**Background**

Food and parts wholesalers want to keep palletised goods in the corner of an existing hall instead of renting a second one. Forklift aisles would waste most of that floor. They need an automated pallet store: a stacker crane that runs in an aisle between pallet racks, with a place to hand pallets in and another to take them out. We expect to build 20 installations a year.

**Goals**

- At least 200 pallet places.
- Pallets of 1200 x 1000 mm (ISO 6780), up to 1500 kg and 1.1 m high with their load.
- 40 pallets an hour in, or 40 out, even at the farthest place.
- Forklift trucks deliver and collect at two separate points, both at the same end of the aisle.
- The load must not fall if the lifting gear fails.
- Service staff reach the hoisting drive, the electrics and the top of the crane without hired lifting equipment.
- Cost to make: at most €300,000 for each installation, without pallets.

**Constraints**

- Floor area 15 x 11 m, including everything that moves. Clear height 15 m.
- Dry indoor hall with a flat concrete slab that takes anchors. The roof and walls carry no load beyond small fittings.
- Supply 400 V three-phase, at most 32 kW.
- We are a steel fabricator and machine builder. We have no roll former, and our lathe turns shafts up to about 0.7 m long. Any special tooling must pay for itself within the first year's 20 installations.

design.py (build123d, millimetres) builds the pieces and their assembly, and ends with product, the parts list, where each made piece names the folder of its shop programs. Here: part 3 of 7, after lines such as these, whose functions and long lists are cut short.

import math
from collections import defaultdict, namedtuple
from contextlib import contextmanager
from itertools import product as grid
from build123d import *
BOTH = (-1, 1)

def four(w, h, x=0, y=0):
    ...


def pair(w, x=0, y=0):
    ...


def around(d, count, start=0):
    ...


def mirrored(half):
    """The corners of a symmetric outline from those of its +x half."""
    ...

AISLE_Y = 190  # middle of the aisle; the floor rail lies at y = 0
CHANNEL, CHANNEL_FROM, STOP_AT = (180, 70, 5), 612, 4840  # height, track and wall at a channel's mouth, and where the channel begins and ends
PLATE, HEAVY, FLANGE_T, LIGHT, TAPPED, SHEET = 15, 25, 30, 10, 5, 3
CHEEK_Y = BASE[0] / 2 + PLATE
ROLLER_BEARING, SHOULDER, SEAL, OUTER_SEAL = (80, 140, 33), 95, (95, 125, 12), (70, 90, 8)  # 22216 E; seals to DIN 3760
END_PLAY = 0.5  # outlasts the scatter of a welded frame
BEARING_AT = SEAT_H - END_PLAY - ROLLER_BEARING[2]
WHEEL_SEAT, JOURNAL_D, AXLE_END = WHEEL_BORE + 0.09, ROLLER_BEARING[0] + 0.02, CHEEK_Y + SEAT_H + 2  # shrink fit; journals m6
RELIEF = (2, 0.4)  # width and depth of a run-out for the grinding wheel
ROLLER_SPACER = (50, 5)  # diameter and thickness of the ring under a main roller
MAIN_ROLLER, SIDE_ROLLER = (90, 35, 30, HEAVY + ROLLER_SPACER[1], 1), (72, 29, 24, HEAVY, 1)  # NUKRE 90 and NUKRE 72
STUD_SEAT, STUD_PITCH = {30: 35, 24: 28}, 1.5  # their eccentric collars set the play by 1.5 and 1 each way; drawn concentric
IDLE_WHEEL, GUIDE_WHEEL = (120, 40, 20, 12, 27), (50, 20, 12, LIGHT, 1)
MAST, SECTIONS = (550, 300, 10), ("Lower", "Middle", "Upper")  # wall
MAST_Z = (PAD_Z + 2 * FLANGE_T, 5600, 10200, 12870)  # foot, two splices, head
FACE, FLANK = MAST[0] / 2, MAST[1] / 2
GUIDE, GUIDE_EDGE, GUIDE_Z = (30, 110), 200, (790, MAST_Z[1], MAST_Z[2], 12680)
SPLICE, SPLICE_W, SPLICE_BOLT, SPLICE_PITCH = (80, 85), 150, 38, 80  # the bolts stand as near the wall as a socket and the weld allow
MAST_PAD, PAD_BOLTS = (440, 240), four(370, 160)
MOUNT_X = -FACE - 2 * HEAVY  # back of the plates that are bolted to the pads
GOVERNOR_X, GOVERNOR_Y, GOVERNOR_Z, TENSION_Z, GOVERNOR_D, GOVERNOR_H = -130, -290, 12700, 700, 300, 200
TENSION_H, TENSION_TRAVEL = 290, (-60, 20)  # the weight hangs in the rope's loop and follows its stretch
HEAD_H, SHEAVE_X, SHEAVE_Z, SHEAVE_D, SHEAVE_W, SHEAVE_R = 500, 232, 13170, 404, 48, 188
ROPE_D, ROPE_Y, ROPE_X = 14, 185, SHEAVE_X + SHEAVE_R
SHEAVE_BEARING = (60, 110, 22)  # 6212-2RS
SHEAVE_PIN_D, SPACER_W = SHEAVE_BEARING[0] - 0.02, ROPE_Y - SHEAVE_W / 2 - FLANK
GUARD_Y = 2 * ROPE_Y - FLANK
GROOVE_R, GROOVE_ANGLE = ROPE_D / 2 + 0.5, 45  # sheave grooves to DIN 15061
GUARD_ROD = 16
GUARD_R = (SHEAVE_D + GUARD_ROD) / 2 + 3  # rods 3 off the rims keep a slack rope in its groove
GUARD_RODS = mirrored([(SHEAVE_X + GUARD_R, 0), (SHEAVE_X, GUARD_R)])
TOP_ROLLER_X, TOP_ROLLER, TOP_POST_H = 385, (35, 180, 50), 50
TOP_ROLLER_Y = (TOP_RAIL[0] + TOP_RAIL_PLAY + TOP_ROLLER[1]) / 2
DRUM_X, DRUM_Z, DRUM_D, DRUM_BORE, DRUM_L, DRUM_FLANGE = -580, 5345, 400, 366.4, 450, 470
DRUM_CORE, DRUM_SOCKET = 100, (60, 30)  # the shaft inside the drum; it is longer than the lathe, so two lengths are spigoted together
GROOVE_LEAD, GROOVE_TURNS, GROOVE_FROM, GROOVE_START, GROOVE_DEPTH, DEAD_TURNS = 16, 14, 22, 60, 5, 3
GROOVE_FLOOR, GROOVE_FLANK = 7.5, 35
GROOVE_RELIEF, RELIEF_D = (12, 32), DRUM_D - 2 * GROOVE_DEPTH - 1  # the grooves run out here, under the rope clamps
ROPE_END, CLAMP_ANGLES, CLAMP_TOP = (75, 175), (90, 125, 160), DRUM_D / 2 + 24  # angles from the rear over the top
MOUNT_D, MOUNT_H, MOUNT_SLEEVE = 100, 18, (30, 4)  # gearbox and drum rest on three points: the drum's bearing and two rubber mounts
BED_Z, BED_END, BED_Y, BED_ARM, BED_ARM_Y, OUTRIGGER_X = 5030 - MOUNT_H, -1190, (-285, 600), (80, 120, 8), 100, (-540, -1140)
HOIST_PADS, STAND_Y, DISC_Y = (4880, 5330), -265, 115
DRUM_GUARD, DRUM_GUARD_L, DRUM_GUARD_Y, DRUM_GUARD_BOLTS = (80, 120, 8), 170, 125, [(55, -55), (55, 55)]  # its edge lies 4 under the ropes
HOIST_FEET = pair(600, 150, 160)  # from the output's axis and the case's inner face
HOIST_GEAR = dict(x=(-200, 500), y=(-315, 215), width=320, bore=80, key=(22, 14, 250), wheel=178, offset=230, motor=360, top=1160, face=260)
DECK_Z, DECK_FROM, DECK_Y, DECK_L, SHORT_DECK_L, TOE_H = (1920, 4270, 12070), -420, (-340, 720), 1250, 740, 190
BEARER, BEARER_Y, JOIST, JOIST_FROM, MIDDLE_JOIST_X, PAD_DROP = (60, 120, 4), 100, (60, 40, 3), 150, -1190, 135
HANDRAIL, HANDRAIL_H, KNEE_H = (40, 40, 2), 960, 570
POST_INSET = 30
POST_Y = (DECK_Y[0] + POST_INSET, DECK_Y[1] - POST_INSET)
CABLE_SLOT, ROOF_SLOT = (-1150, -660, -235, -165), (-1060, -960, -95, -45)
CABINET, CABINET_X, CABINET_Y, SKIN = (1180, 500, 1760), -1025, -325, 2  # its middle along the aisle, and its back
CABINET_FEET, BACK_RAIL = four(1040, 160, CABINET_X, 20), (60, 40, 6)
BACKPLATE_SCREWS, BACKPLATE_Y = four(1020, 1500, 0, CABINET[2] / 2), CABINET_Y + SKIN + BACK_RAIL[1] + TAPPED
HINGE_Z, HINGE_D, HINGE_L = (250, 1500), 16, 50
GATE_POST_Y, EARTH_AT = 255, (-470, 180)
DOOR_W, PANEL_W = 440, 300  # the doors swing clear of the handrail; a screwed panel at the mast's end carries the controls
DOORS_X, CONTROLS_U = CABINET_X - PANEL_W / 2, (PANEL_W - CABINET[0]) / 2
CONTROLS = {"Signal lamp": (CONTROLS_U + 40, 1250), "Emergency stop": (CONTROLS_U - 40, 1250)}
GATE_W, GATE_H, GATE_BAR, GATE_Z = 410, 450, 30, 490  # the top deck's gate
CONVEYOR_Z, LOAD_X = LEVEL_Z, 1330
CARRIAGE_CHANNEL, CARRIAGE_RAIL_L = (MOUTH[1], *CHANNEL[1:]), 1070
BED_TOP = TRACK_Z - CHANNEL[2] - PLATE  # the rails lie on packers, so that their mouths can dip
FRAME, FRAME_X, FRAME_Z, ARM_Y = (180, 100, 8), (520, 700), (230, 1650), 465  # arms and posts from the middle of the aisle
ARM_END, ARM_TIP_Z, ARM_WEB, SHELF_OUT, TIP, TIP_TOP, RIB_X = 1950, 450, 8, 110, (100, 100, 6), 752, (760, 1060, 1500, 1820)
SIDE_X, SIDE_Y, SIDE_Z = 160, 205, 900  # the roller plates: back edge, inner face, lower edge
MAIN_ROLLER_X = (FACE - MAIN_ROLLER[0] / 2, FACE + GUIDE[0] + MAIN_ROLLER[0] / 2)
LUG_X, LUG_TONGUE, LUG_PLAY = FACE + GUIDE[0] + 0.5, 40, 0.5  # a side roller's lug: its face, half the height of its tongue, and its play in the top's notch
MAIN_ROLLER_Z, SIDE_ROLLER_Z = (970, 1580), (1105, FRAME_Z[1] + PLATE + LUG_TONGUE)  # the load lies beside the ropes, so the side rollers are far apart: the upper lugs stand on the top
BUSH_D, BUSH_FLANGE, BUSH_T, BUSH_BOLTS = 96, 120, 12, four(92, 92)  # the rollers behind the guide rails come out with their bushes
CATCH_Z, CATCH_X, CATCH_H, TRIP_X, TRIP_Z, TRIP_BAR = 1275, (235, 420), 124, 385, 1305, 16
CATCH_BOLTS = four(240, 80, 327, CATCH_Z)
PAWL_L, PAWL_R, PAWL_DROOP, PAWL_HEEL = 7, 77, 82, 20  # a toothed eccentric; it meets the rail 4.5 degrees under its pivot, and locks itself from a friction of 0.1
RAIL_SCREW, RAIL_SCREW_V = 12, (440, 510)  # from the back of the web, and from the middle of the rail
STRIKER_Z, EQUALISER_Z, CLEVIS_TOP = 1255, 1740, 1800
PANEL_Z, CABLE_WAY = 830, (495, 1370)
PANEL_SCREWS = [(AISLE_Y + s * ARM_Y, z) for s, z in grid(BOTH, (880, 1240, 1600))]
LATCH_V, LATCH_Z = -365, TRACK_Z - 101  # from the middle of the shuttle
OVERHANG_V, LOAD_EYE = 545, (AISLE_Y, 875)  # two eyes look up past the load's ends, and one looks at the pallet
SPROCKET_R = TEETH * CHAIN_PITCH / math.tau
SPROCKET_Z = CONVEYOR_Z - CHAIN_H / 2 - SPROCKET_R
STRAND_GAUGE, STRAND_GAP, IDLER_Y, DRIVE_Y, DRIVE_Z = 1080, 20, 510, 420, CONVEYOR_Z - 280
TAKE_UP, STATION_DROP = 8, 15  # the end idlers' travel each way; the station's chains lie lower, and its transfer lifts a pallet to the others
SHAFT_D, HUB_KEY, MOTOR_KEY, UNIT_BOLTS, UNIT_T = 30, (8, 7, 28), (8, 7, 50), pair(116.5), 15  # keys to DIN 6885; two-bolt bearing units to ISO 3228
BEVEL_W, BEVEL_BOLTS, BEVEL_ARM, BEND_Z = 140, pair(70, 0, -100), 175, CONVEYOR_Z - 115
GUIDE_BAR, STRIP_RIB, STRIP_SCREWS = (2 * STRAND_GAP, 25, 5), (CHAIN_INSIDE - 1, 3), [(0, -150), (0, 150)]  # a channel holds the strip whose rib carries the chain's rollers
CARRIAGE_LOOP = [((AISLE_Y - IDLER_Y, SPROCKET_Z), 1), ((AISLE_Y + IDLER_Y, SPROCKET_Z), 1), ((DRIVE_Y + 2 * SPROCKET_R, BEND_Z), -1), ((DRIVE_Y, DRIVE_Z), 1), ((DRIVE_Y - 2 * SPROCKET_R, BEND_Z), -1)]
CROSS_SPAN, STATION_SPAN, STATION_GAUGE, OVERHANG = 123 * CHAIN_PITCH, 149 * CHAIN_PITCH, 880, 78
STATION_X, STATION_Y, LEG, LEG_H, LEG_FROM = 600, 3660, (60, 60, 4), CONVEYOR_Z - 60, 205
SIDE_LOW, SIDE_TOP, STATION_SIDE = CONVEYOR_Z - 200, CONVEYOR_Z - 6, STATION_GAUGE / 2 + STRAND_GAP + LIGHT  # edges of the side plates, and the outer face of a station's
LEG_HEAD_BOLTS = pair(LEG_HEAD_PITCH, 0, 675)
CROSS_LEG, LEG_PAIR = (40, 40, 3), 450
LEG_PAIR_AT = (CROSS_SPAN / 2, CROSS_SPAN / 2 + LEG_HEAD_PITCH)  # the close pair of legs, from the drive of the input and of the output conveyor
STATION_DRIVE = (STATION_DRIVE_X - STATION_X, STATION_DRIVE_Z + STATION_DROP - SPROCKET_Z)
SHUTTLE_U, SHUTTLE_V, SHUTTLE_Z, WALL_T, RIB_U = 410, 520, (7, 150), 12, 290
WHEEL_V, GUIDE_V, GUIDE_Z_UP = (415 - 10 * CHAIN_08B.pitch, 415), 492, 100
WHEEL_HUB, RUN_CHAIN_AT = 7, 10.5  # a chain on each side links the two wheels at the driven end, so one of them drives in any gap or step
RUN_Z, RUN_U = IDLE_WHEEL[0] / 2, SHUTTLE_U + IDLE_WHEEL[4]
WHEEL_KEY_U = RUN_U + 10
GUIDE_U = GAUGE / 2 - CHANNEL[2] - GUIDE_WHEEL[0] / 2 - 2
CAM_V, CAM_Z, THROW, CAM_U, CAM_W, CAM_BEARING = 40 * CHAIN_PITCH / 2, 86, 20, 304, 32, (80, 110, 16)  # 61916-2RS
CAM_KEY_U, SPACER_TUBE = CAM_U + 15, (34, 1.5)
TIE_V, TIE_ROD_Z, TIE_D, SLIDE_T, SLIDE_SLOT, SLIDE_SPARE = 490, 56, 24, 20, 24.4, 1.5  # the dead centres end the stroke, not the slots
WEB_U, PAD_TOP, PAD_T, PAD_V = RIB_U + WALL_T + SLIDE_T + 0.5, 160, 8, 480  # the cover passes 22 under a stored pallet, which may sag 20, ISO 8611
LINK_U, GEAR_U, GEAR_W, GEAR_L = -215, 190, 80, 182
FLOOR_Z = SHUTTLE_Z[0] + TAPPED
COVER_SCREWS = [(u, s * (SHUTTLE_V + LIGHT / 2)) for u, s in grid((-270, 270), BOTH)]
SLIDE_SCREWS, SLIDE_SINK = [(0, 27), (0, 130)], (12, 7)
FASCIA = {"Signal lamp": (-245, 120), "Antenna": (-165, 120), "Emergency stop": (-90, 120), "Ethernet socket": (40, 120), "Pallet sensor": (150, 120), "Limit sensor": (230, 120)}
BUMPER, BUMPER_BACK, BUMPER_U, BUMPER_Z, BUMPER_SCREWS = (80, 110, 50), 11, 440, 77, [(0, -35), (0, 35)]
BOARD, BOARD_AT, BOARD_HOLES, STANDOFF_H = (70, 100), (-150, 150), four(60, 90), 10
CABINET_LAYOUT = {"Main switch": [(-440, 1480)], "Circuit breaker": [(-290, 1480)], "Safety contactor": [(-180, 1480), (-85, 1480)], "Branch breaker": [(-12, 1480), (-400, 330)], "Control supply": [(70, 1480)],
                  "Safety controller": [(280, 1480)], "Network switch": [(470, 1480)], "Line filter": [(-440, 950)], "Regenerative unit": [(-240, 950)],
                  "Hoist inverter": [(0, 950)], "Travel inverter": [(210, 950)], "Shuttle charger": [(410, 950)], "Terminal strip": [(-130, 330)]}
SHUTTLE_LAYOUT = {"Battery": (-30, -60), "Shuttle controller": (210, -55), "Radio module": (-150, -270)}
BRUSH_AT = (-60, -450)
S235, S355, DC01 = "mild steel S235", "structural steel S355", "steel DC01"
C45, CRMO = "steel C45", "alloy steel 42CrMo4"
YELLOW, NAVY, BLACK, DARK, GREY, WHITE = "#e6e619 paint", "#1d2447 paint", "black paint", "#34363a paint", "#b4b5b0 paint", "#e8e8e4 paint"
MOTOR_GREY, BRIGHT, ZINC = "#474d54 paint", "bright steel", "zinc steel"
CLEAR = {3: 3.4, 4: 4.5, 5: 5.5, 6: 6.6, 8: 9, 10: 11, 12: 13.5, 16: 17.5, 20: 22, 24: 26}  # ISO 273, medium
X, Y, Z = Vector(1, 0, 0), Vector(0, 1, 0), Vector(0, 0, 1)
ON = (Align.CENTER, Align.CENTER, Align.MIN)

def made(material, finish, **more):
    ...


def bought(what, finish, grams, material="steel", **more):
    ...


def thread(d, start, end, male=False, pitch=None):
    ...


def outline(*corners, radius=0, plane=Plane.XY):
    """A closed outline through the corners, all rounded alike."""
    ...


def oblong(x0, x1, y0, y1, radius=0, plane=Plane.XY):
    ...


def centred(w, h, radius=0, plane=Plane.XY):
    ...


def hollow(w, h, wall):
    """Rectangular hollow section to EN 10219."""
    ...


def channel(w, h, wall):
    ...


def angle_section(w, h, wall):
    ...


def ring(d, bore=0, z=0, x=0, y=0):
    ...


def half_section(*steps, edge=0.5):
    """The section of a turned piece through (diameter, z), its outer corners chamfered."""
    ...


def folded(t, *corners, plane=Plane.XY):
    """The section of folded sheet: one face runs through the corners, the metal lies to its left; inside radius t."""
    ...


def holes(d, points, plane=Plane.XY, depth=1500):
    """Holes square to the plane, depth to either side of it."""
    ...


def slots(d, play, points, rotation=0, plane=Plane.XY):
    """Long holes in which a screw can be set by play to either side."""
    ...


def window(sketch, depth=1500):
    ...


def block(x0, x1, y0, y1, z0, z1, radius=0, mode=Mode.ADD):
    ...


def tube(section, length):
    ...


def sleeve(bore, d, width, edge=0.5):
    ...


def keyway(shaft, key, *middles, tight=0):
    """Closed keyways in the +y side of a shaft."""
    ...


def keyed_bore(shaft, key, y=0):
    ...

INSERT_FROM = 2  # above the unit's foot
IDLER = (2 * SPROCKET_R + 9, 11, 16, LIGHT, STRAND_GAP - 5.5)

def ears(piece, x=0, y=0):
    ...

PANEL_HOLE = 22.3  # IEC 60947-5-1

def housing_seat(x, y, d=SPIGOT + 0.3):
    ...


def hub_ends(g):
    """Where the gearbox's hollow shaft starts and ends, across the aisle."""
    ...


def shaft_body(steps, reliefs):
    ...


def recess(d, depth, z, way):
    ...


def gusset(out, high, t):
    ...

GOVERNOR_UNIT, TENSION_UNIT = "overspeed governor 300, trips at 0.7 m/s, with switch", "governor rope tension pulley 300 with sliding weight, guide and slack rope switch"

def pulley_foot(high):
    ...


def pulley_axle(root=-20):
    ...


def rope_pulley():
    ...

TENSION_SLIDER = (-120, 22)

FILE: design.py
@bought(TENSION_UNIT, BLACK, 6000)
def make_tension_guide():
    with BuildPart() as p:
        extrude(outline(*mirrored([(100, -TENSION_H), (50, 70)]), plane=Plane.XY.offset(-32)), 12)
        window(oblong(-20.3, 20.3, *(edge + way for edge, way in zip(TENSION_SLIDER, TENSION_TRAVEL))))
        pulley_foot(TENSION_H)
        block(-90, -30, -TENSION_H, 35 - TENSION_H, -70, -32)  # switch
    return p.part


@bought(TENSION_UNIT, BLACK, 27000, "cast iron")
def make_tension_weight():
    with BuildPart() as p:
        block(-110, 110, -190, -50, -150, -32.3, 10)
        block(-40, 40, -60, 30, -52, -32.3)
        block(-20, 20, *TENSION_SLIDER, -33, -19)
        block(-35, 35, *TENSION_SLIDER, -19.7, -16)
        pulley_axle(-19.7)
    return p.part


@bought(TENSION_UNIT, BLACK, 8000, "cast iron")
def make_tension_pulley():
    return rope_pulley()


# ---- Head
@made(S355, YELLOW)
def make_head_collar():
    return tube(MAST, SPLICE[1] + 15)


HEAD_FROM = MAST_Z[3] + SPLICE[1] + 15 - SHEAVE_Z
HEAD_TOP = MAST_Z[3] + HEAD_H - SHEAVE_Z


@made(S355, YELLOW)
def make_head_side():
    out, up = SHEAVE_X + GUARD_R + 18, GUARD_R + 18
    with BuildPart() as p:
        extrude(outline(*mirrored([(FACE + 12, HEAD_FROM), (345, -80), (out, -15), (out, 15), (345, 50), (345, HEAD_TOP), (SHEAVE_X + 35, HEAD_TOP), (SHEAVE_X + 15, up), (SHEAVE_X - 15, up), (SHEAVE_X - 35, HEAD_TOP)])), PLATE)
        holes(SHEAVE_BEARING[0] + 0.25, pair(2 * SHEAVE_X))
        holes(GUARD_ROD + 0.5, GUARD_RODS)
    return p.part


@made(S355, YELLOW)
def make_head_rib():
    with BuildPart() as p:
        extrude(outline((FLANK, HEAD_FROM), (GUARD_Y - 5, HEAD_FROM + 60), (GUARD_Y - 5, SHEAVE_R - 60), (FLANK, SHEAVE_R - 10)), LIGHT)
    return p.part


@made(S235, YELLOW)
def make_rope_guard_rod():
    with BuildPart() as p:
        extrude(ring(GUARD_ROD), 2 * GUARD_Y)
        holes(8, [(0, 0)], depth=20)
    return p.part


@made(S355, YELLOW)
def make_head_web():
    with BuildPart() as p:
        extrude(oblong(PLATE - FLANK, FLANK - PLATE, HEAD_FROM, HEAD_TOP - 15), LIGHT)
    return p.part


@made(S355, YELLOW)
def make_roller_bar():
    with BuildPart() as p:
        extrude(oblong(295, TOP_ROLLER_X + 45, -TOP_ROLLER_Y - 45, TOP_ROLLER_Y + 45, 25), HEAVY)
        holes(CLEAR[16], [(TOP_ROLLER_X, s * TOP_ROLLER_Y) for s in BOTH])
    return p.part


@made(C45, YELLOW)
def make_roller_post():
    d, top = TOP_ROLLER[0] - 0.02, TOP_POST_H + TOP_ROLLER[2] - 1
    with BuildPart() as p:
        revolve(half_section((0, 0), (70, 0), (70, TOP_POST_H - 10), (50, TOP_POST_H - 10), (50, TOP_POST_H), (d, TOP_POST_H), (d, top), (0, top)))
        holes(16, [(0, 0)], depth=36)
        holes(12, [(0, 0)], Plane.XY.offset(top), 28)
    return p.part


@made(CRMO, BRIGHT)
def make_sheave_pin():
    d, half = SHEAVE_PIN_D, GUARD_Y - 1
    with BuildPart() as p:
        revolve(half_section((0, -half), (d, -half), (d, half), (0, half), edge=1))
        for s in BOTH:
            holes(16, [(0, 0)], Plane.XY.offset(s * half), 36)
    return p.part


def sheave_steps():
    seat, w, half = SHEAVE_BEARING[1] - 0.02, SHEAVE_BEARING[2], SHEAVE_W / 2  # seats N7
    return [(seat, -half), (SHEAVE_D, -half), (SHEAVE_D, half), (seat, half), (seat, half - w), (seat - 10, half - w), (seat - 10, w - half), (seat, w - half)]


@made(C45, BLACK)
def make_sheave():
    middle, half = Vector(SHEAVE_R - ROPE_D / 2 + GROOVE_R, 0), GROOVE_ANGLE / 2
    feet = [middle + (Y * (s * GROOVE_R)).rotate(Axis.Z, s * half) for s in BOTH]
    lips = [foot + (X * 2 * ROPE_D).rotate(Axis.Z, s * half) for s, foot in zip(BOTH, feet)]
    with BuildPart() as p:
        revolve(half_section(*sheave_steps(), edge=0.8))
        with BuildSketch(Plane.XZ):  # rope groove, one and a half ropes deep
            with BuildLine():
                ThreePointArc(feet[1], middle - X * GROOVE_R, feet[0])
                Polyline(feet[0], *lips, feet[1])
            make_face()
        revolve(mode=Mode.SUBTRACT)
    return p.part


@made(S355, ZINC)
def make_sheave_spacer():
    return sleeve(SHEAVE_BEARING[0] + 0.2, 74, SPACER_W)


@made(S355, ZINC)
def make_bearing_spacer():
    with BuildPart() as p:
        extrude(ring(74, SHEAVE_BEARING[0] + 0.3), SHEAVE_W - 2 * SHEAVE_BEARING[2])
    return p.part


@made(S235, YELLOW)
def make_sheave_keeper():
    """Ties the two pins together on the ladder's side; its arms hold the guard rods."""
    with BuildPart() as p:
        with BuildSketch():
            SlotCenterToCenter(2 * (SHEAVE_X + GUARD_R), 44)
            with Locations(*pair(2 * SHEAVE_X)):
                Circle(75)
            with Locations(*pair(2 * SHEAVE_X, 0, GUARD_R / 2)):
                SlotCenterToCenter(GUARD_R, 40, rotation=90)
        extrude(amount=LIGHT)
        holes(CLEAR[16], pair(2 * SHEAVE_X))
        holes(CLEAR[8], GUARD_RODS)
    return p.part


# ---- Hoist
@made(S355, YELLOW)
def make_hoist_plate():
    with BuildPart() as p:
        extrude(oblong(-MAST_PAD[0] / 2, MAST_PAD[0] / 2, -MAST_PAD[1] / 2, HOIST_PADS[1] - HOIST_PADS[0] + MAST_PAD[1] / 2, 15), HEAVY)
        holes(CLEAR[20], [(y, z + pad - HOIST_PADS[0]) for (y, z), pad in grid(PAD_BOLTS, HOIST_PADS)])
    return p.part


@made(S355, YELLOW)
def make_hoist_arm():
    return tube(BED_ARM, MOUNT_X - BED_END)


@made(S355, YELLOW)
def make_outrigger():
    return tube(BED_ARM, BED_Y[1] - LIGHT - BED_ARM_Y - BED_ARM[0] / 2)


@made(S355, YELLOW)
def make_hoist_fascia():
    with BuildPart() as p:
        extrude(oblong(BED_END, MOUNT_X - 20, -BED_ARM[1] - 10, 0), LIGHT)
    return p.part


@made(S355, YELLOW)
def make_hoist_bed():
    with BuildPart() as p:
        extrude(oblong(BED_END, MOUNT_X, *BED_Y), PLATE)
        holes(MOUNT_SLEEVE[0] + 4, [(DRUM_X - x, HOIST_GEAR["face"] + y) for x, y in HOIST_FEET])
        holes(10, [(DRUM_X + DRUM_GUARD[2] / 2 - x, s * DRUM_GUARD_Y + y) for s, (x, y) in grid(BOTH, DRUM_GUARD_BOLTS)])
        window(oblong(-1050, -900, *CABLE_SLOT[2:], 20))
    return p.part


@made(S355, YELLOW)
def make_drum_stand():
    with BuildPart() as p:
        extrude(outline(*mirrored([(220, BED_Z - DRUM_Z), (125, 125)])), PLATE)
        housing_seat(0, 0)
    return p.part


@made(S355, BRIGHT, threads=[thread(16, *((X * (d / 2)).rotate(Axis.Z, angle) for d in (DRUM_D, DRUM_BORE))) for angle in CLAMP_ANGLES])
def make_drum_barrel():
    """Tube 406.4 x 20 with a right-hand and a left-hand groove."""
    floor = DRUM_D / 2 - GROOVE_DEPTH
    mouth = GROOVE_FLOOR / 2 + (GROOVE_DEPTH + 0.5) * math.tan(math.radians(GROOVE_FLANK))
    with BuildPart() as p:
        extrude(ring(DRUM_D, DRUM_BORE, -DRUM_L / 2), DRUM_L)
        for angle in CLAMP_ANGLES:
            holes(16, [(0, 0)], Plane(Rot(0, 0, angle) * Plane.YZ.offset(DRUM_D / 2).location), 30)
        for s in BOTH:
            section = outline((floor, -GROOVE_FLOOR / 2), (DRUM_D / 2 + 0.5, -mouth), (DRUM_D / 2 + 0.5, mouth), (floor, GROOVE_FLOOR / 2), plane=Plane.XZ)
            turn = sweep(section, Edge.make_helix(GROOVE_LEAD, GROOVE_LEAD, floor, lefthand=s < 0), is_frenet=True, mode=Mode.PRIVATE)
            with Locations(*[Pos(0, 0, s * (GROOVE_FROM + (k + 0.5) * GROOVE_LEAD) - GROOVE_LEAD / 2) * Rot(0, 0, GROOVE_START) for k in range(GROOVE_TURNS)]):
                add(turn, mode=Mode.SUBTRACT, clean=False)
            extrude(ring(DRUM_D + 2, RELIEF_D, s * GROOVE_RELIEF[0]), s * (GROOVE_RELIEF[1] - GROOVE_RELIEF[0]), mode=Mode.SUBTRACT, clean=False)
    return p.part


@made(S355, GREY)
def make_drum_disc():
    with BuildPart() as p:
        extrude(ring(DRUM_BORE - 0.3, DRUM_CORE + 0.3), PLATE)
        holes(40, around(240, 4))
    return p.part


@made(S355, GREY)
def make_drum_flange():
    with BuildPart() as p:
        extrude(ring(DRUM_FLANGE, DRUM_CORE + 0.3), LIGHT)
        holes(12, [(0, 150)])  # vent
    return p.part


DRUM_SHOULDER = STAND_Y - BEARING_AT
DRUM_HUB = hub_ends(HOIST_GEAR)
# Ground seats as (diameter, from, to)
DRUM_JOURNAL = (JOURNAL_D, DRUM_SHOULDER - ROLLER_BEARING[2] - 2, DRUM_SHOULDER)
DRUM_SEAT = (HOIST_GEAR["bore"] - 0.02, DRUM_HUB[0], DRUM_HUB[1] - 2)
DRUM_SPIGOT = (DRUM_SOCKET[0] + 0.06, 2 - DRUM_SOCKET[1], 0)
DRUM_RELIEFS = [(d, high - RELIEF[0]) for d, _, high in (DRUM_JOURNAL, DRUM_SPIGOT)] + [DRUM_SEAT[:2]]


def shaft_steps(*rounds):
    return [(0, rounds[0][1]), *[(d, z) for d, *ends in rounds for z in ends], (0, rounds[-1][2])]


DRIVE_STEPS = shaft_steps(DRUM_SPIGOT, (DRUM_CORE, 0, DRUM_HUB[0]), DRUM_SEAT)
TAIL_STEPS = shaft_steps(DRUM_JOURNAL, (SHOULDER, DRUM_SHOULDER, STAND_Y + PLATE), (DRUM_CORE, STAND_Y + PLATE, 0))


@made(S355, BRIGHT)
def make_drum_drive_shaft():
    """The drum is welded to its thick part, whose end is the gearbox's shoulder."""
    with BuildPart() as p:
        shaft_body(DRIVE_STEPS, DRUM_RELIEFS[1:])
        keyway(HOIST_GEAR["bore"], HOIST_GEAR["key"], sum(DRUM_HUB) / 2)
        holes(20, [(0, 0)], Plane.XY.offset(DRUM_SEAT[2]), 45)
    return p.part


@made(S355, BRIGHT)
def make_drum_tail_shaft():
    """Pressed onto the drive shaft's spigot, face to face, so that both run true; it carries the seal and the bearing."""
    with BuildPart() as p:
        shaft_body(TAIL_STEPS, DRUM_RELIEFS[:1])
        recess(*DRUM_SOCKET, 0, -1)
    return p.part


@bought("rubber mount ring 100 x 30 x 20, 70 Shore A, fitted squeezed to 18", "black rubber", 170, "rubber NR")
def make_gearbox_mount():
    return sleeve(MOUNT_SLEEVE[0], MOUNT_D, MOUNT_H, edge=2)


@made(S355, ZINC)
def make_mount_sleeve():
    with BuildPart() as p:
        extrude(ring(MOUNT_SLEEVE[0], MOUNT_SLEEVE[0] - 2 * MOUNT_SLEEVE[1]), 2 * MOUNT_H + PLATE)
    return p.part


@made(S235, YELLOW)
def make_drum_guard():
    with BuildPart() as p:
        extrude(angle_section(*DRUM_GUARD), DRUM_GUARD_L / 2, both=True)
        holes(CLEAR[10], DRUM_GUARD_BOLTS, Plane.XZ)
    return p.part


@bought("wire rope 14, 6 x 36 with steel core: the seized end of a hoist rope", "blackened steel", 290)
def make_rope_end():
    with BuildPart() as p:
        revolve(Plane.XZ * ring(ROPE_D, x=(RELIEF_D + ROPE_D) / 2), revolution_arc=ROPE_END[1] - ROPE_END[0])
    return p.part


@bought("drum clamp for two ropes of 14", ZINC, 380)
def make_rope_clamp():
    """Stands 4 clear of the drum, so that all its bolt's pull lies on the ropes."""
    with BuildPart() as p:
        extrude(oblong(DRUM_D / 2 + 4, CLAMP_TOP, -22, 22), 31, both=True)
        for s in BOTH:
            revolve(Plane.XZ * ring(2 * GROOVE_R, x=RELIEF_D / 2 + ROPE_D - GROOVE_R, y=s * GROOVE_FROM), mode=Mode.SUBTRACT)
        holes(CLEAR[16], [(0, 0)], Plane.YZ)
    return p.part


# ---- Platforms
@made(S355, YELLOW)
def make_platform_plate():
    with BuildPart() as p:
        extrude(centred(*MAST_PAD, 15), HEAVY)
        holes(CLEAR[20], PAD_BOLTS)
    return p.part


@made(S355, YELLOW)
def make_long_bearer():
    return tube(BEARER, MOUNT_X - DECK_FROM + DECK_L)


@made(S355, YELLOW)
def make_short_bearer():
    return tube(BEARER, MOUNT_X - DECK_FROM + SHORT_DECK_L)


@made(S235, YELLOW)
def make_joist():
    return tube(JOIST, DECK_Y[1] - DECK_Y[0])


@made(S235, YELLOW)
def make_post_bearer():
    """Leads a push on the railing into the front joist."""
    return tube(JOIST, JOIST_FROM - JOIST[0] / 2)


def deck_tray(length):
    extrude(folded(SHEET, (DECK_Y[0], TOE_H), (DECK_Y[0], 0), (DECK_Y[1], 0), (DECK_Y[1], TOE_H), plane=Plane.YZ.offset(DECK_FROM)), -length)


@made(S355, YELLOW)
def make_long_deck():
    with BuildPart() as p:
        deck_tray(DECK_L)
        window(oblong(*CABLE_SLOT, 20))
        holes(CLEAR[10], CABINET_FEET)
    return p.part


@made(S355, YELLOW)
def make_short_deck():
    with BuildPart() as p:
        deck_tray(SHORT_DECK_L)
        window(oblong(DECK_FROM - 100, DECK_FROM + 50, -ROPE_Y - 50, ROPE_Y + 50, 20))  # the ropes pass here
    return p.part


RESISTOR_AT = (400, TOE_H / 2)


@made(S235, YELLOW)
def make_toe_board():
    with BuildPart() as p:
        extrude(oblong(*DECK_Y, 0, TOE_H, 4), SHEET)
        holes(CLEAR[5], ears("Braking resistor", *RESISTOR_AT))
    return p.part


@made(S235, BLACK)
def make_railing_post():
    return tube(HANDRAIL, HANDRAIL_H)


@made(S235, BLACK)
def make_long_handrail():
    return tube(HANDRAIL, DECK_L - 2 * POST_INSET - HANDRAIL[0])


@made(S235, BLACK)
def make_short_handrail():
    return tube(HANDRAIL, SHORT_DECK_L - 2 * POST_INSET - HANDRAIL[0])


@made(S235, BLACK)
def make_back_handrail():
    return tube(HANDRAIL, POST_Y[1] - POST_Y[0] - HANDRAIL[0])


@made(S235, BLACK)
def make_walkway_handrail():
    return tube(HANDRAIL, POST_Y[1] - GATE_POST_Y - HANDRAIL[0])


GATE_UNIT = "self-closing safety gate with weld-on spring hinge, ISO 14122-3"


@bought(GATE_UNIT, BLACK, 1500)
def make_gate_hinge():
    half = GATE_BAR / 2
    with BuildPart() as p:
        block(-20, 20, half + 9, half + 15, -10.3, GATE_H + 10.3)
        for z in (-10.3, GATE_H + 0.3):
            block(-20, 20, -half, half + 9, z, z + 10)
        extrude(ring(12, z=-1), GATE_H + 2)
        block(half, half + 8, -80, -30, -10.3, GATE_BAR)  # the shut gate lies on this lug, and can't open outward
        block(half, half + 8, -30, half + 15, -10.3, -0.3)
        block(-80, -30, half, half + 8, -10.3, GATE_BAR)
        block(-30, -20, half, half + 8, -10.3, -0.3)
    return p.part


@bought(GATE_UNIT, BLACK, 2900)
def make_gate():
    half = GATE_BAR / 2
    with BuildPart() as p:
        extrude(oblong(-GATE_W, 0, 0, GATE_H, plane=Plane.YZ), half, both=True)
        fillet(p.edges().filter_by(Axis.X).group_by(Axis.Y)[0], 60)
        window(oblong(GATE_BAR - GATE_W, -half, GATE_BAR, GATE_H - GATE_BAR, 30, Plane.YZ))
        extrude(ring(GATE_BAR), GATE_H)
        holes(12.2, [(0, 0)])
    return p.part


# ---- Cabinet
HALF_CABINET, DOOR_Y, FAN_AT, BEACON_AT, ACCESS_AT = CABINET[0] / 2, CABINET_Y + CABINET[1], (CABINET[1] / 2, CABINET[2] / 2 + 560), (-560, 60), (-520, -220)


def cabinet_lid():
    extrude(oblong(CABINET_X - HALF_CABINET, CABINET_X + HALF_CABINET, CABINET_Y, DOOR_Y, 2), SKIN)


@made(DC01, YELLOW)
def make_cabinet_floor():
    with BuildPart() as p:
        cabinet_lid()
        window(oblong(*CABLE_SLOT, 20))
        holes(CLEAR[10], CABINET_FEET)
    return p.part


@made(DC01, YELLOW)
def make_cabinet_roof():
    with BuildPart() as p:
        cabinet_lid()
        window(oblong(*ROOF_SLOT, 20))
        holes(CLEAR[5], ears("Beacon", *BEACON_AT))
        holes(CLEAR[5], ears("Access point", *ACCESS_AT))
        holes(14, [BEACON_AT, ACCESS_AT])
    return p.part


@made(DC01, YELLOW)
def make_cabinet_back():
    with BuildPart() as p:
        extrude(oblong(SKIN - HALF_CABINET, HALF_CABINET - SKIN, 0, CABINET[2]), SKIN)
    return p.part


@made(DC01, YELLOW)
def make_cabinet_side():
    """Turned over for the other end, so that the air comes in low and leaves high."""
    with BuildPart() as p:
        extrude(folded(SKIN, (0, 0), (CABINET[1], 0), (CABINET[1], 30), plane=Plane.XZ), -CABINET[2])
        holes(180, [FAN_AT], depth=5)
        holes(CLEAR[5], ears("Filter fan", *FAN_AT), depth=5)
    return p.part


@made(S235, YELLOW)
def make_backplate_rail():
    with BuildPart() as p:
        extrude(hollow(*BACK_RAIL), 540, both=True)
        holes(6, [(0, x) for x, _ in BACKPLATE_SCREWS[::2]], Plane.XZ.offset(-BACK_RAIL[1] / 2), 10)
    return p.part


@made(S235, ZINC)
def make_backplate():
    with BuildPart() as p:
        extrude(oblong(-545, 545, 80, CABINET[2] - 80, 5), TAPPED)
        holes(CLEAR[6], BACKPLATE_SCREWS)
        holes(5, [ear for piece, spots in CABINET_LAYOUT.items() for spot in spots for ear in ears(piece, *spot)])
    return p.part


DOOR_SCREWS = [(40, z) for z in (22, CABINET[2] - 22)]
CONTROL_SCREWS = [at for _, z in DOOR_SCREWS for at in pair(200, CONTROLS_U, z)]


@made(S235, YELLOW)
def make_door_sill():
    with BuildPart() as p:
        extrude(centred(CABINET[0] - 60, 44), TAPPED)
        holes(5, pair(2 * DOOR_SCREWS[0][0], DOORS_X - CABINET_X) + [(-u, 0) for u, _ in CONTROL_SCREWS[:2]])
    return p.part


@made(DC01, YELLOW)
def make_cabinet_door():
    with BuildPart() as p:
        extrude(oblong(2, DOOR_W - HINGE_D, 4, CABINET[2] - 4, 4), SHEET)
        holes(CLEAR[5], DOOR_SCREWS)
    return p.part


@made(S235, YELLOW)
def make_switch_panel():
    """Between the hinges its edge reaches to 3 from the door."""
    edge, (switch,) = PANEL_W - HALF_CABINET, CABINET_LAYOUT["Main switch"]
    with BuildPart() as p:
        extrude(oblong(4 - HALF_CABINET, edge + HINGE_D - 3, 4, CABINET[2] - 4, 4), TAPPED)
        for z in HINGE_Z:
            window(oblong(edge, edge + HINGE_D, z - HINGE_L - 3, z + HINGE_L, 2))
            window(oblong(edge - 5, edge + HINGE_D, z - 2, z + HINGE_L + 30, 2))  # the hinge's socket turns and lifts off here
        holes(CLEAR[5], CONTROL_SCREWS)
        holes(PANEL_HOLE, [*CONTROLS.values(), switch])
        holes(5, ears("Switch handle", *switch))
    return p.part


def slot_grommet(slot):
    with BuildPart() as p:
        extrude(oblong(*slot, 20), -8)
        extrude(offset(oblong(*slot, 20), 6, mode=Mode.PRIVATE), 3)
        window(offset(oblong(*slot, 20), -3, mode=Mode.PRIVATE))
    return p.part


@bought("oblong cable grommet 490 x 70", "black rubber", 70, "rubber EPDM")
def make_floor_grommet():
    return slot_grommet(CABLE_SLOT)


@bought("oblong cable grommet 100 x 50", "black rubber", 17, "rubber EPDM")
def make_roof_grommet():
    return slot_grommet(ROOF_SLOT)


@bought("weld-on lift-off hinge 100, pin half", BLACK, 100)
def make_hinge_pin():
    with BuildPart() as p:
        extrude(centred(HINGE_D, HINGE_D, 1), -HINGE_L)
        extrude(ring(9), 25)
    return p.part

@bought("weld-on lift-off hinge 100, socket half", BLACK, 80)
def make_hinge_socket():
    with BuildPart() as p:
        extrude(centred(HINGE_D, HINGE_D - 1), HINGE_L)
        holes(9.2, [(0, 0)], depth=27)
    return p.part


# ---- Carriage
WEB_IN = FRAME[1] / 2 - 16 - ARM_WEB  # half the room between an arm's webs


@made(S355, YELLOW)
def make_frame_post():
    with BuildPart() as p:
        extrude(hollow(*FRAME), FRAME_Z[1] - FRAME_Z[0])
        holes(6, [(0, z - FRAME_Z[0]) for _, z in PANEL_SCREWS[:3]], Plane.YZ.offset(FRAME[0] / 2), 12)
    return p.part


@made(S355, YELLOW)
def make_frame_beam():
    return tube(FRAME, 2 * ARM_Y - FRAME[1])


REAR_UNITS = {"Feed collector": 1040, "Limit switch": 1480}  # on the roller plates' back edges; the barcode reader shares the collector's holes


@made(S355, YELLOW)
def make_roller_plate():
    (inner, outer), room = MAIN_ROLLER_X, SIDE_ROLLER[0] / 2 + 8
    with BuildPart() as p:
        extrude(oblong(SIDE_X, FRAME_X[0], SIDE_Z, FRAME_Z[1]), HEAVY)
        for z in MAIN_ROLLER_Z:
            holes(STUD_SEAT[MAIN_ROLLER[2]], [(outer, z)])
            holes(BUSH_D, [(inner, z)])
            holes(10, [(inner + a, z + b) for a, b in BUSH_BOLTS])
        window(oblong(212, 410, SIDE_ROLLER_Z[0] - room, SIDE_ROLLER_Z[0] + room, 8))
        window(oblong(CATCH_X[0] - 5, CATCH_X[1] + 5, CATCH_Z - CATCH_H / 2 - 3, CATCH_Z + CATCH_H / 2 + 3, 5))
        holes(16, CATCH_BOLTS)
        holes(22, [CABLE_WAY])
        holes(5, [(z, x) for piece, at in REAR_UNITS.items() for x, z in ears(piece, HEAVY / 2, at)], Plane.YZ.offset(SIDE_X), 12)
    return p.part


@made(S355, YELLOW)
def make_roller_bush():
    seat, d, top = STUD_SEAT[MAIN_ROLLER[2]], BUSH_D - 0.15, HEAVY + BUSH_T
    with BuildPart() as p:
        revolve(half_section((seat, 0), (d, 0), (d, HEAVY), (1.5 * BUSH_FLANGE, HEAVY), (1.5 * BUSH_FLANGE, top), (74, top), (74, HEAVY), (seat, HEAVY)))
        extrude(centred(BUSH_FLANGE, BUSH_FLANGE), top, mode=Mode.INTERSECT)
        holes(CLEAR[10], BUSH_BOLTS)
    return p.part


@made(S355, ZINC)
def make_roller_spacer():
    """With the plate it is thicker than a main roller's eccentric collar is long, so that the nut clamps the setting."""
    with BuildPart() as p:
        extrude(ring(ROLLER_SPACER[0], STUD_SEAT[MAIN_ROLLER[2]] + 0.4), ROLLER_SPACER[1])
    return p.part


@made(S355, YELLOW)
def make_roller_lug():
    with BuildPart() as p:
        face = SIDE_Y + HEAVY
        extrude(outline((SIDE_Y + 1, -LUG_TONGUE), (face, -LUG_TONGUE), (face, -75), (face + 25, -75), (face + 45, -30), (face + 45, 30), (face + 25, 75), (face, 75), (face, LUG_TONGUE), (SIDE_Y + 1, LUG_TONGUE)), HEAVY)
        holes(STUD_SEAT[SIDE_ROLLER[2]], [(GUIDE_EDGE + SIDE_ROLLER[0] / 2, 0)])
    return p.part


@made(S355, YELLOW)
def make_carriage_top():
    with BuildPart() as p:
        a, b, out = AISLE_Y - ARM_Y - FRAME[1] / 2, AISLE_Y + ARM_Y + FRAME[1] / 2, SIDE_Y + HEAVY + 12
        extrude(outline((FRAME_X[1], a), (FRAME_X[1], b), (FRAME_X[0], b), (FRAME_X[0], 295), (SIDE_X, out), (SIDE_X, SIDE_Y), (370, SIDE_Y), (370, -SIDE_Y), (SIDE_X, -SIDE_Y), (SIDE_X, -out), (FRAME_X[0], a)), PLATE)
        for s in BOTH:  # notches for the upper roller lugs
            window(oblong(LUG_X - LUG_PLAY, LUG_X + HEAVY + LUG_PLAY, *sorted((s * (SIDE_Y + HEAVY - LUG_PLAY), s * b))))
        holes(24, [(CABLE_WAY[0], 60)])  # cable way
    return p.part


@made(S355, YELLOW)
def make_striker():
    with BuildPart() as p:
        extrude(oblong(375, FRAME_X[0] - 5, -SIDE_Y, SIDE_Y), FLANGE_T)
    return p.part


LOAD_PIN_D, SOCKET_PIN_D, SOCKET_H = 40, 20, 190


@made(S355, YELLOW)
def make_clevis_plate():
    with BuildPart() as p:
        low = FRAME_Z[1] + PLATE - EQUALISER_Z
        extrude(outline(*mirrored([(SIDE_Y + HEAVY, low), (SIDE_Y + HEAVY, low + 25), (140, low + 35), (50, CLEVIS_TOP - EQUALISER_Z)])), PLATE)
        holes(LOAD_PIN_D + 0.3, [(0, 0)])
        holes(8, pair(76))
    return p.part


@made(S355, YELLOW)
def make_equaliser():
    with BuildPart() as p:
        extrude(outline(*mirrored([(40, -50), (ROPE_Y + 32, -30), (ROPE_Y + 32, 30), (40, 50)]), radius=15), HEAVY)
        holes(LOAD_PIN_D, [(0, 0)])
        holes(SOCKET_PIN_D + 0.5, pair(2 * ROPE_Y))
    return p.part


CLEVIS_GAP = HEAVY + 1.6


@bought("load measuring pin 40, 50 kN, 24 V", BRIGHT, 900)
def make_load_pin():
    with BuildPart() as p:
        extrude(centred(100, 50, 10), 8)
        extrude(ring(LOAD_PIN_D - 0.1), -CLEVIS_GAP - 2 * PLATE - 3)
        extrude(ring(24), 25)
        holes(CLEAR[8], pair(76))
    return p.part


@bought("wedge socket for rope 14, EN 13411-6", ZINC, 1900)
def make_wedge_socket():
    with BuildPart() as p:
        extrude(outline(*mirrored([(24, -26), (36, 70), (16, SOCKET_H)]), radius=8), 22, both=True)
        block(-50, 50, -30, 45, -CLEVIS_GAP / 2, CLEVIS_GAP / 2, mode=Mode.SUBTRACT)
        holes(SOCKET_PIN_D + 0.5, [(0, 0)])
    return p.part


@made(S355, YELLOW)
def make_arm_web():
    with BuildPart() as p:
        top = BED_TOP - LIGHT
        extrude(outline((FRAME_X[1], FRAME_Z[0] + 15), (ARM_END, ARM_TIP_Z + 15), (ARM_END, top), (FRAME_X[1], top)), ARM_WEB)
        holes(5, ears("Latch solenoid", LOAD_X + 100, LATCH_Z))
    return p.part


ARM_SLOPE = math.degrees(math.atan2(ARM_TIP_Z - FRAME_Z[0], ARM_END - FRAME_X[1]))


@made(S355, YELLOW)
def make_arm_sole():
    with BuildPart() as p:
        extrude(oblong(0, math.hypot(ARM_END - FRAME_X[1], ARM_TIP_Z - FRAME_Z[0]) - 2, -45, 45), LIGHT)
    return p.part


@made(S355, YELLOW)
def make_arm_shelf():
    with BuildPart() as p:
        extrude(oblong(FRAME_X[1], ARM_END, -50, SHELF_OUT), LIGHT)
        for piece, u, v in (("Charging plate", BRUSH_AT[0], -BRUSH_AT[1]), ("Flat sensor", 0, OVERHANG_V)):
            holes(5, [(LOAD_X + u + b, v - ARM_Y) for _, b in ears(piece)])
        holes(12, [(LOAD_X, OVERHANG_V - ARM_Y)])  # cable way
    return p.part


@made(S355, YELLOW)
def make_rail_packer():
    reach = RAIL_SCREW_V[1] - RAIL_SCREW_V[0]
    with BuildPart() as p:
        extrude(oblong(0, CHANNEL[1], -reach / 2 - 20, reach / 2 + 20), PLATE)
        holes(8, [(RAIL_SCREW, v) for v, _ in pair(reach)])
    return p.part


@made(S235, YELLOW)
def make_arm_rib():
    return gusset(SHELF_OUT - WEB_IN - ARM_WEB - 4, -170, ARM_WEB)


@made(S355, YELLOW)
def make_tip_post():
    return tube(TIP, TIP_TOP - ARM_TIP_Z)


@made(S235, YELLOW)
def make_tip_cap():
    with BuildPart() as p:
        extrude(centred(*TIP[:2], 2 * TIP[2]), ARM_WEB)
    return p.part


@made(S235, YELLOW)
def make_eye_bracket():
    with BuildPart() as p:
        extrude(oblong(-20, SIDE_Z - LOAD_EYE[1], -50, 50), TAPPED)
        holes(5, ears("Light barrier"))
        holes(12, [(0, 0)])  # cable way
    return p.part


@made(S355, YELLOW)
def make_front_beam():
    return tube(TIP, 2 * ARM_Y - TIP[0])


@made(DC01, YELLOW)
def make_front_panel():
    with BuildPart() as p:
        extrude(oblong(AISLE_Y - ARM_Y - FRAME[1] / 2, AISLE_Y + ARM_Y + FRAME[1] / 2, PANEL_Z, FRAME_Z[1] + PLATE, 5), SHEET)
        holes(CLEAR[6], PANEL_SCREWS)
        holes(24, [LOAD_EYE])
    return p.part


STRAP_X, CARRIAGE_BOX_AT = FRAME_X[0] + 25, (420, (SIDE_Z + FRAME_Z[1]) / 2)


@made(S235, YELLOW)
def make_box_strap():
    with BuildPart() as p:
        extrude(centred(200, FRAME_Z[1] - SIDE_Z - 2 * FRAME[1]), TAPPED)
        holes(5, ears("Carriage box"))
    return p.part


def safety_gear(hand):
    """A jaw round the guide rail's edge; z points out from the roller plate, or into it. The jaw's float and disc springs aren't drawn"""
    (a, b), low, high, depth = CATCH_X, CATCH_Z - CATCH_H / 2, CATCH_Z + CATCH_H / 2, SIDE_Y + HEAVY - GUIDE_EDGE
    floor, heel = Plane.XY.offset(-hand * (depth - 3)), TRIP_X - PAWL_HEEL
    with BuildPart() as p:
        extrude(oblong(185, 470, low, high, 8), hand * PLATE)
        extrude(oblong(a, b, low, high), -hand * (depth + 40))
        extrude(outline((FACE - 1, low), (heel, low), (heel, STRIKER_Z), (b - 10, STRIKER_Z), (b - 10, high), (FACE - 1, high), plane=floor), -hand * 50, mode=Mode.SUBTRACT)
        extrude(oblong(370, b, STRIKER_Z - 2, STRIKER_Z + FLANGE_T + 2, plane=Plane.XY.offset(-hand * (HEAVY - 1))), -hand * 50, mode=Mode.SUBTRACT)
        holes(30.1, [(TRIP_X, TRIP_Z)])
        holes(CLEAR[16], CATCH_BOLTS)
    return p.part


def safety_pawl(hand):
    depth = SIDE_Y + HEAVY - GUIDE_EDGE
    with BuildPart() as p:
        with BuildSketch(Plane((TRIP_X, TRIP_Z, -hand * (depth - 2.9)))):
            with Locations(Vector(-PAWL_L, 0).rotate(Axis.Z, PAWL_DROOP)):
                Circle(PAWL_R)
                with PolarLocations(PAWL_R, 14, 180, 70):
                    Circle(1.5, mode=Mode.SUBTRACT)  # teeth
            add(outline((0, 12), (-100, 12), (-100, -100), (-PAWL_HEEL, -100), (-PAWL_HEEL, -12), (0, -12)), mode=Mode.INTERSECT)
            Circle(17)
        extrude(amount=-hand * 40)
        extrude(ring(30, 0, -hand * depth, TRIP_X, TRIP_Z), hand * (depth + PLATE + 1))
        extrude(ring(40, 0, hand * (PLATE + 0.1), TRIP_X, TRIP_Z), hand * 9.9)
        window(Pos(TRIP_X, TRIP_Z) * centred(TRIP_BAR + 0.3, TRIP_BAR + 0.3))
    return p.part


@bought("progressive safety gear with toothed eccentric, floating sprung jaw and return spring, for a rail of 30, right hand", "red paint", 9500)
def make_right_safety_gear():
    return safety_gear(1)


@bought("progressive safety gear with toothed eccentric, floating sprung jaw and return spring, for a rail of 30, right hand", BRIGHT, 1600)
def make_right_safety_pawl():
    return safety_pawl(1)


@bought("progressive safety gear with toothed eccentric, floating sprung jaw and return spring, for a rail of 30, left hand", "red paint", 9500)
def make_left_safety_gear():
    return safety_gear(-1)


@bought("progressive safety gear with toothed eccentric, floating sprung jaw and return spring, for a rail of 30, left hand", BRIGHT, 1600)
def make_left_safety_pawl():
    return safety_pawl(-1)


TRIP_END, TRIP_SLEEVE = SIDE_Y + HEAVY + PLATE + 10, (30, 3)


@made(S355, ZINC)
def make_trip_bar():
    with BuildPart() as p:
        extrude(centred(TRIP_BAR, TRIP_BAR), TRIP_END - GOVERNOR_Y + 15)
        holes(8, [(0, 0)], depth=22)
    return p.part


@made(S235, ZINC)
def make_trip_lever():
    with BuildPart() as p:
        reach = GOVERNOR_X + GOVERNOR_D / 2 - TRIP_X
        extrude(outline((25, -25), (25, 25), (reach - 18, 16), (reach - 18, -16), radius=8), LIGHT)
        window(centred(TRIP_BAR + 0.3, TRIP_BAR + 0.3))
        holes(12, [(reach, 0)])
    return p.part


@made(S235, ZINC)
def make_trip_sleeve():
    with BuildPart() as p:
        extrude(ring(TRIP_SLEEVE[0], TRIP_SLEEVE[0] - 2 * TRIP_SLEEVE[1]), -GOVERNOR_Y - LIGHT / 2 - TRIP_END)
    return p.part


@made(S355, DARK)
def make_shuttle_rail():
    with BuildPart() as p:
        extrude(channel(*CARRIAGE_CHANNEL), CARRIAGE_RAIL_L / 2, both=True)
        holes(CLEAR[8], [(RAIL_SCREW, s * v) for s, v in grid(BOTH, RAIL_SCREW_V)], Plane.YZ)
    return p.part


def shaft_slot(x, y, way, tapped=True):
    """An open slot for a shaft, and the tapped holes of its bearing unit."""
    with BuildSketch() as s:
        SlotCenterPoint((x, y + way * 100), (x, y), SHAFT_D + 6)
    window(s.sketch)
    if tapped:
        holes(10, [(x + a, y) for a, _ in UNIT_BOLTS])


@made(S235, DARK)
def make_strand_plate():
    with BuildPart() as p:
        a, b, top = AISLE_Y - IDLER_Y - 65, AISLE_Y + IDLER_Y + 65, CONVEYOR_Z - 6
        extrude(outline((a, BED_TOP), (DRIVE_Y - 150, BED_TOP), (DRIVE_Y - 90, DRIVE_Z - 45), (DRIVE_Y + 90, DRIVE_Z - 45), (DRIVE_Y + 150, BED_TOP), (b, BED_TOP), (b, top - 20), (b - 20, top), (a + 20, top), (a, top - 20)), LIGHT)
        window(oblong(-CHEEK_Y - 10, CHEEK_Y + 10, BED_TOP - 20, BED_TOP + 20, 10))  # clears the base beam at the buffer's full stroke
        holes(IDLER[2], [at for at, hand in CARRIAGE_LOOP if hand < 0])
        slots(IDLER[2] + END_PLAY, TAKE_UP, pair(2 * IDLER_Y, AISLE_Y, SPROCKET_Z))
        shaft_slot(DRIVE_Y, DRIVE_Z, -1)
    return p.part


GUIDE_BAR_GAP = 65  # from a sprocket's axis


def chain_guide(span):
    with BuildPart() as p:
        extrude(channel(*GUIDE_BAR), span / 2 - GUIDE_BAR_GAP, both=True)
        holes(CLEAR[6], STRIP_SCREWS, Plane.XZ)
    return p.part


def wear_strip(span):
    """Screwed near its middle, so that it can grow both ways."""
    (w, h, wall), (rib, up) = GUIDE_BAR, STRIP_RIB
    side = w / 2 - wall - 0.2
    with BuildPart() as p:
        extrude(outline(*mirrored([(side, wall), (side, h), (rib / 2, h), (rib / 2, h + up)])), span / 2 - GUIDE_BAR_GAP, both=True)
        chamfer(p.edges().group_by(Axis.Y)[-1].filter_by(Axis.X), 2)
        holes(6, STRIP_SCREWS, Plane.XZ, h - 2)
    return p.part


STRIP_UNIT, STRIP_TAPS = "PE-UHMW guide profile for chain 12B-1, cut and tapped for the", [thread(6, (0, GUIDE_BAR[2], z), (0, GUIDE_BAR[1] - 3, z)) for _, z in STRIP_SCREWS]


@made(S235, DARK)
def make_carriage_chain_guide():
    return chain_guide(2 * IDLER_Y)


@bought(f"{STRIP_UNIT} carriage", "black plastic", 520, "HDPE", threads=STRIP_TAPS)
def make_carriage_wear_strip():
    return wear_strip(2 * IDLER_Y)


def conveyor_shaft(gauge):
    with BuildPart() as p:
        extrude(ring(SHAFT_D), gauge / 2 + STRAND_GAP + LIGHT + 42, both=True)
        keyway(SHAFT_D, HUB_KEY, -gauge / 2, gauge / 2)
        keyway(SHAFT_D, MOTOR_KEY, 0)
    return p.part


@made(C45, BRIGHT)
def make_wide_shaft():
    return conveyor_shaft(STRAND_GAUGE)


def motor_arm(reach):
    with BuildPart() as p:
        extrude(oblong(-reach, 75, -122, -78), LIGHT)
        holes(CLEAR[10], BEVEL_BOLTS)
    return p.part


@made(S235, YELLOW)
def make_carriage_motor_arm():
    return motor_arm(AISLE_Y + ARM_Y - WEB_IN - ARM_WEB - DRIVE_Y)


# ---- Shuttle
@made(S355, YELLOW)
def make_shuttle_side():
    with BuildPart() as p:
        extrude(oblong(-SHUTTLE_V, SHUTTLE_V, *SHUTTLE_Z), WALL_T)
        holes(IDLE_WHEEL[2], [(v, RUN_Z) for v in (-WHEEL_V[1], -WHEEL_V[0], WHEEL_V[1])])
        shaft_slot(WHEEL_V[0], RUN_Z, 1)
        holes(TIE_D + 6, pair(2 * TIE_V, 0, TIE_ROD_Z))  # the tie rods and their bolts go in here
    return p.part


def lift_seats():
    """Slots for both cam shafts, windows for the tie rods, and the tapped holes of their slides."""
    for s in BOTH:
        shaft_slot(s * CAM_V, CAM_Z, 1)
        window(Pos(s * TIE_V, TIE_ROD_Z + THROW) * centred(TIE_D + 4, TIE_D + 2 * THROW + 6, 12))
        holes(6, [(s * TIE_V, z) for _, z in SLIDE_SCREWS])


@made(S355, YELLOW)
def make_shuttle_rib():
    with BuildPart() as p:
        extrude(oblong(-SHUTTLE_V, SHUTTLE_V, FLOOR_Z, SHUTTLE_Z[1]), WALL_T)
        shaft_slot(WHEEL_V[0], RUN_Z, 1, tapped=False)
        lift_seats()
    return p.part


@made(S355, YELLOW)
def make_shuttle_end():
    with BuildPart() as p:
        extrude(oblong(-SHUTTLE_U, SHUTTLE_U, *SHUTTLE_Z), LIGHT)
        extrude(Pos(0, BUMPER_Z) * centred(2 * BUMPER_U + BUMPER[0], BUMPER[1] + 4, 6), LIGHT)  # wings behind the bumpers
        holes(PANEL_HOLE, list(FASCIA.values()))
        holes(6, [(s * BUMPER_U, BUMPER_Z + z) for s, (_, z) in grid(BOTH, BUMPER_SCREWS)])
        holes(5, [(u, LIGHT / 2) for u, _ in COVER_SCREWS[::2]], Plane.XZ.offset(-SHUTTLE_Z[1]), 12)
    return p.part


@made(S235, YELLOW)
def make_shuttle_floor():
    with BuildPart() as p:
        extrude(centred(2 * (SHUTTLE_U - WALL_T), 2 * SHUTTLE_V), TAPPED)
        for at in four(2 * (CAM_U + CAM_W) - CAM_BEARING[2], 2 * CAM_V):
            window(Pos(*at) * centred(CAM_BEARING[2] + 6, 60, 4))  # the cam bearings dip in here
        holes(5, [ear for piece, spot in SHUTTLE_LAYOUT.items() for ear in ears(piece, *spot)] + [(BRUSH_AT[0] + b, BRUSH_AT[1]) for _, b in ears("Charging brush")])
        holes(3, [(BOARD_AT[0] + a, BOARD_AT[1] + b) for a, b in BOARD_HOLES])
        window(Pos(*BRUSH_AT) * centred(78, 28, 3))
        holes(22, [(100, LATCH_V)])
    return p.part


@made(S235, YELLOW)
def make_guide_wheel_bracket():
    with BuildPart() as p:
        extrude(outline((SHUTTLE_U, -20), (GUIDE_U + 2, -20), (GUIDE_U + 16, -8), (GUIDE_U + 16, 8), (GUIDE_U + 10, SHUTTLE_V - GUIDE_V), (SHUTTLE_U, SHUTTLE_V - GUIDE_V)), LIGHT)
        holes(GUIDE_WHEEL[2], [(GUIDE_U, 0)])
    return p.part


@made(S235, YELLOW)
def make_gearmotor_bracket():
    with BuildPart() as p:
        extrude(oblong(GEAR_U - GEAR_W / 2, RIB_U, FLOOR_Z, CAM_Z + 30), ARM_WEB)
        holes(CLEAR[8], pair(44, GEAR_U, RUN_Z) + pair(44, GEAR_U, CAM_Z))
    return p.part


@made(C45, BRIGHT)
def make_shuttle_axle():
    half = RUN_U + IDLE_WHEEL[1]
    with BuildPart() as p:
        extrude(ring(SHAFT_D), half, both=True)
        keyway(SHAFT_D, MOTOR_KEY, -WHEEL_KEY_U, GEAR_U, WHEEL_KEY_U)
        for s in BOTH:
            holes(12, [(0, 0)], Plane.XY.offset(s * half), 28)
    return p.part


def cam_shaft(gear_u):
    with BuildPart() as p:
        extrude(ring(SHAFT_D), CAM_U + CAM_W, both=True)
        keyway(SHAFT_D, HUB_KEY, LINK_U, -CAM_KEY_U, CAM_KEY_U)
        keyway(SHAFT_D, MOTOR_KEY, gear_u)
        for s in BOTH:
            holes(12, [(0, 0)], Plane.XY.offset(s * (CAM_U + CAM_W)), 28)
    return p.part


@made(C45, BRIGHT)
def make_cam_shaft():
    return cam_shaft(GEAR_U)


def hub_spacer(room):
    """Keeps a keyed hub between a bearing unit and the washer on its shaft's end."""
    with BuildPart() as p:
        extrude(ring(SPACER_TUBE[0], SPACER_TUBE[0] - 2 * SPACER_TUBE[1]), room + INSERT_FROM - END_PLAY)
    return p.part


@made(S235, ZINC)
def make_wheel_spacer():
    return hub_spacer(WHEEL_HUB + WALL_T)


@made(S235, ZINC)
def make_cam_spacer():
    return hub_spacer(CAM_U - RIB_U)


CAM_SEAT, CAM_SHOULDER = CAM_BEARING[0] + 0.02, CAM_W - CAM_BEARING[2]
ECCENTRIC = [(0, 0), (85, 0), (85, CAM_SHOULDER), (CAM_SEAT, CAM_SHOULDER), (CAM_SEAT, CAM_W), (0, CAM_W)]


@made(C45, BRIGHT)
def make_eccentric():
    with BuildPart() as p:
        revolve(half_section(*ECCENTRIC))
        keyed_bore(SHAFT_D, HUB_KEY, -THROW)
    return p.part


@made("acetal (POM)", "white plastic")
def make_lift_slide():
    with BuildPart() as p:
        extrude(oblong(-24, 24, FLOOR_Z + 5, SHUTTLE_Z[1] - 6), SLIDE_T)
        slots(SLIDE_SLOT, THROW + SLIDE_SPARE, [(0, TIE_ROD_Z + THROW)], 90)
        holes(CLEAR[6], SLIDE_SCREWS)
        holes(SLIDE_SINK[0], SLIDE_SCREWS, Plane.XY.offset(SLIDE_T), SLIDE_SINK[1])
    return p.part


@made(C45, BRIGHT)
def make_tie_rod():
    with BuildPart() as p:
        extrude(ring(TIE_D), WEB_U, both=True)
        for s in BOTH:
            holes(12, [(0, 0)], Plane.XY.offset(s * WEB_U), 28)
    return p.part


@made(S355, DARK)
def make_pad_web():
    """Its lower edge lies on the bearings of two eccentrics."""
    with BuildPart() as p:
        edge, low, top = CAM_Z - THROW + CAM_BEARING[1] / 2, TIE_ROD_Z - 20, PAD_TOP - PAD_T
        extrude(outline(*mirrored([(TIE_V - 24, edge), (TIE_V - 24, low), (TIE_V + 24, low), (TIE_V + 24, top - 15), (PAD_V, top)]), radius=3), WALL_T)
        holes(CLEAR[12], pair(2 * TIE_V, 0, TIE_ROD_Z))
    return p.part


@made(S355, DARK)
def make_lift_pad():
    with BuildPart() as p:
        extrude(oblong(RIB_U + WALL_T, SHUTTLE_U, -PAD_V, PAD_V, 8), PAD_T)
    return p.part


@made(DC01, YELLOW)
def make_shuttle_cover():
    with BuildPart() as p:
        extrude(centred(2 * (RIB_U + 9), 2 * (SHUTTLE_V + LIGHT + 4), 5), SHEET)
        holes(CLEAR[5], COVER_SCREWS)
    return p.part


@bought("cellular polyurethane buffer 80 x 110 x 50 on a steel back, 450 J at 30 kN", "black rubber", 600, "TPU")
def make_bumper():
    with BuildPart() as p:
        Box(*BUMPER, align=ON)
        chamfer(p.edges().group_by(Axis.Z)[-1], 6)
        holes(CLEAR[6], BUMPER_SCREWS)
        holes(14, BUMPER_SCREWS, Plane.XY.offset(BUMPER[2]), BUMPER[2] - BUMPER_BACK)
    return p.part


@bought("hexagon standoff M3 x 10, male and female", "brass", 2, "brass", threads=[thread(3, (0, 0, 0), (0, 0, -4), True), thread(3, (0, 0, STANDOFF_H), (0, 0, 3))])
def make_standoff():
    with BuildPart() as p:
        with BuildSketch():
            RegularPolygon(2.75, 6, major_radius=False)
        extrude(amount=STANDOFF_H)
        extrude(ring(3), -4)
        holes(3, [(0, 0)], Plane.XY.offset(STANDOFF_H), 7)
    return p.part


@made("FR4", "green plastic")
def make_interface_board():
    """Fuses the 24 V, and hands it to the shuttle's sensors, lamps, stop buttons and radio."""
    with BuildPart() as p:
        extrude(centred(*BOARD), 1.6)
        holes(3.2, BOARD_HOLES)
    return p.part


# ---- Conveyor stations
def cross_legs(pair_at):
    return LEG_FROM, pair_at - LEG_PAIR / 2, pair_at + LEG_PAIR / 2, CROSS_SPAN - LEG_FROM


@made(S235, DARK)
def make_cross_side():
    """Tapped for the legs of either conveyor."""
    legs = {x for at in LEG_PAIR_AT for x in cross_legs(at)}
    with BuildPart() as p:
        extrude(oblong(-OVERHANG, CROSS_SPAN + OVERHANG, SIDE_LOW, SIDE_TOP, 15), LIGHT)
        shaft_slot(0, SPROCKET_Z, 1)
        slots(IDLER[2] + END_PLAY, TAKE_UP, [(CROSS_SPAN, SPROCKET_Z)])
        holes(10, sorted({(round(leg + x, 3), z) for leg, (x, z) in grid(legs, LEG_HEAD_BOLTS)}))
    return p.part


@made(S235, GREY)
def make_station_side():
    with BuildPart() as p:
        extrude(oblong(-OVERHANG, STATION_SPAN + OVERHANG, SIDE_LOW, SIDE_TOP, 15), LIGHT)
        slots(IDLER[2] + END_PLAY, TAKE_UP, pair(STATION_SPAN, STATION_SPAN / 2, SPROCKET_Z))
        holes(IDLER[2] + END_PLAY, pair(4 * SPROCKET_R, STATION_DRIVE[0], BEND_Z))
    return p.part
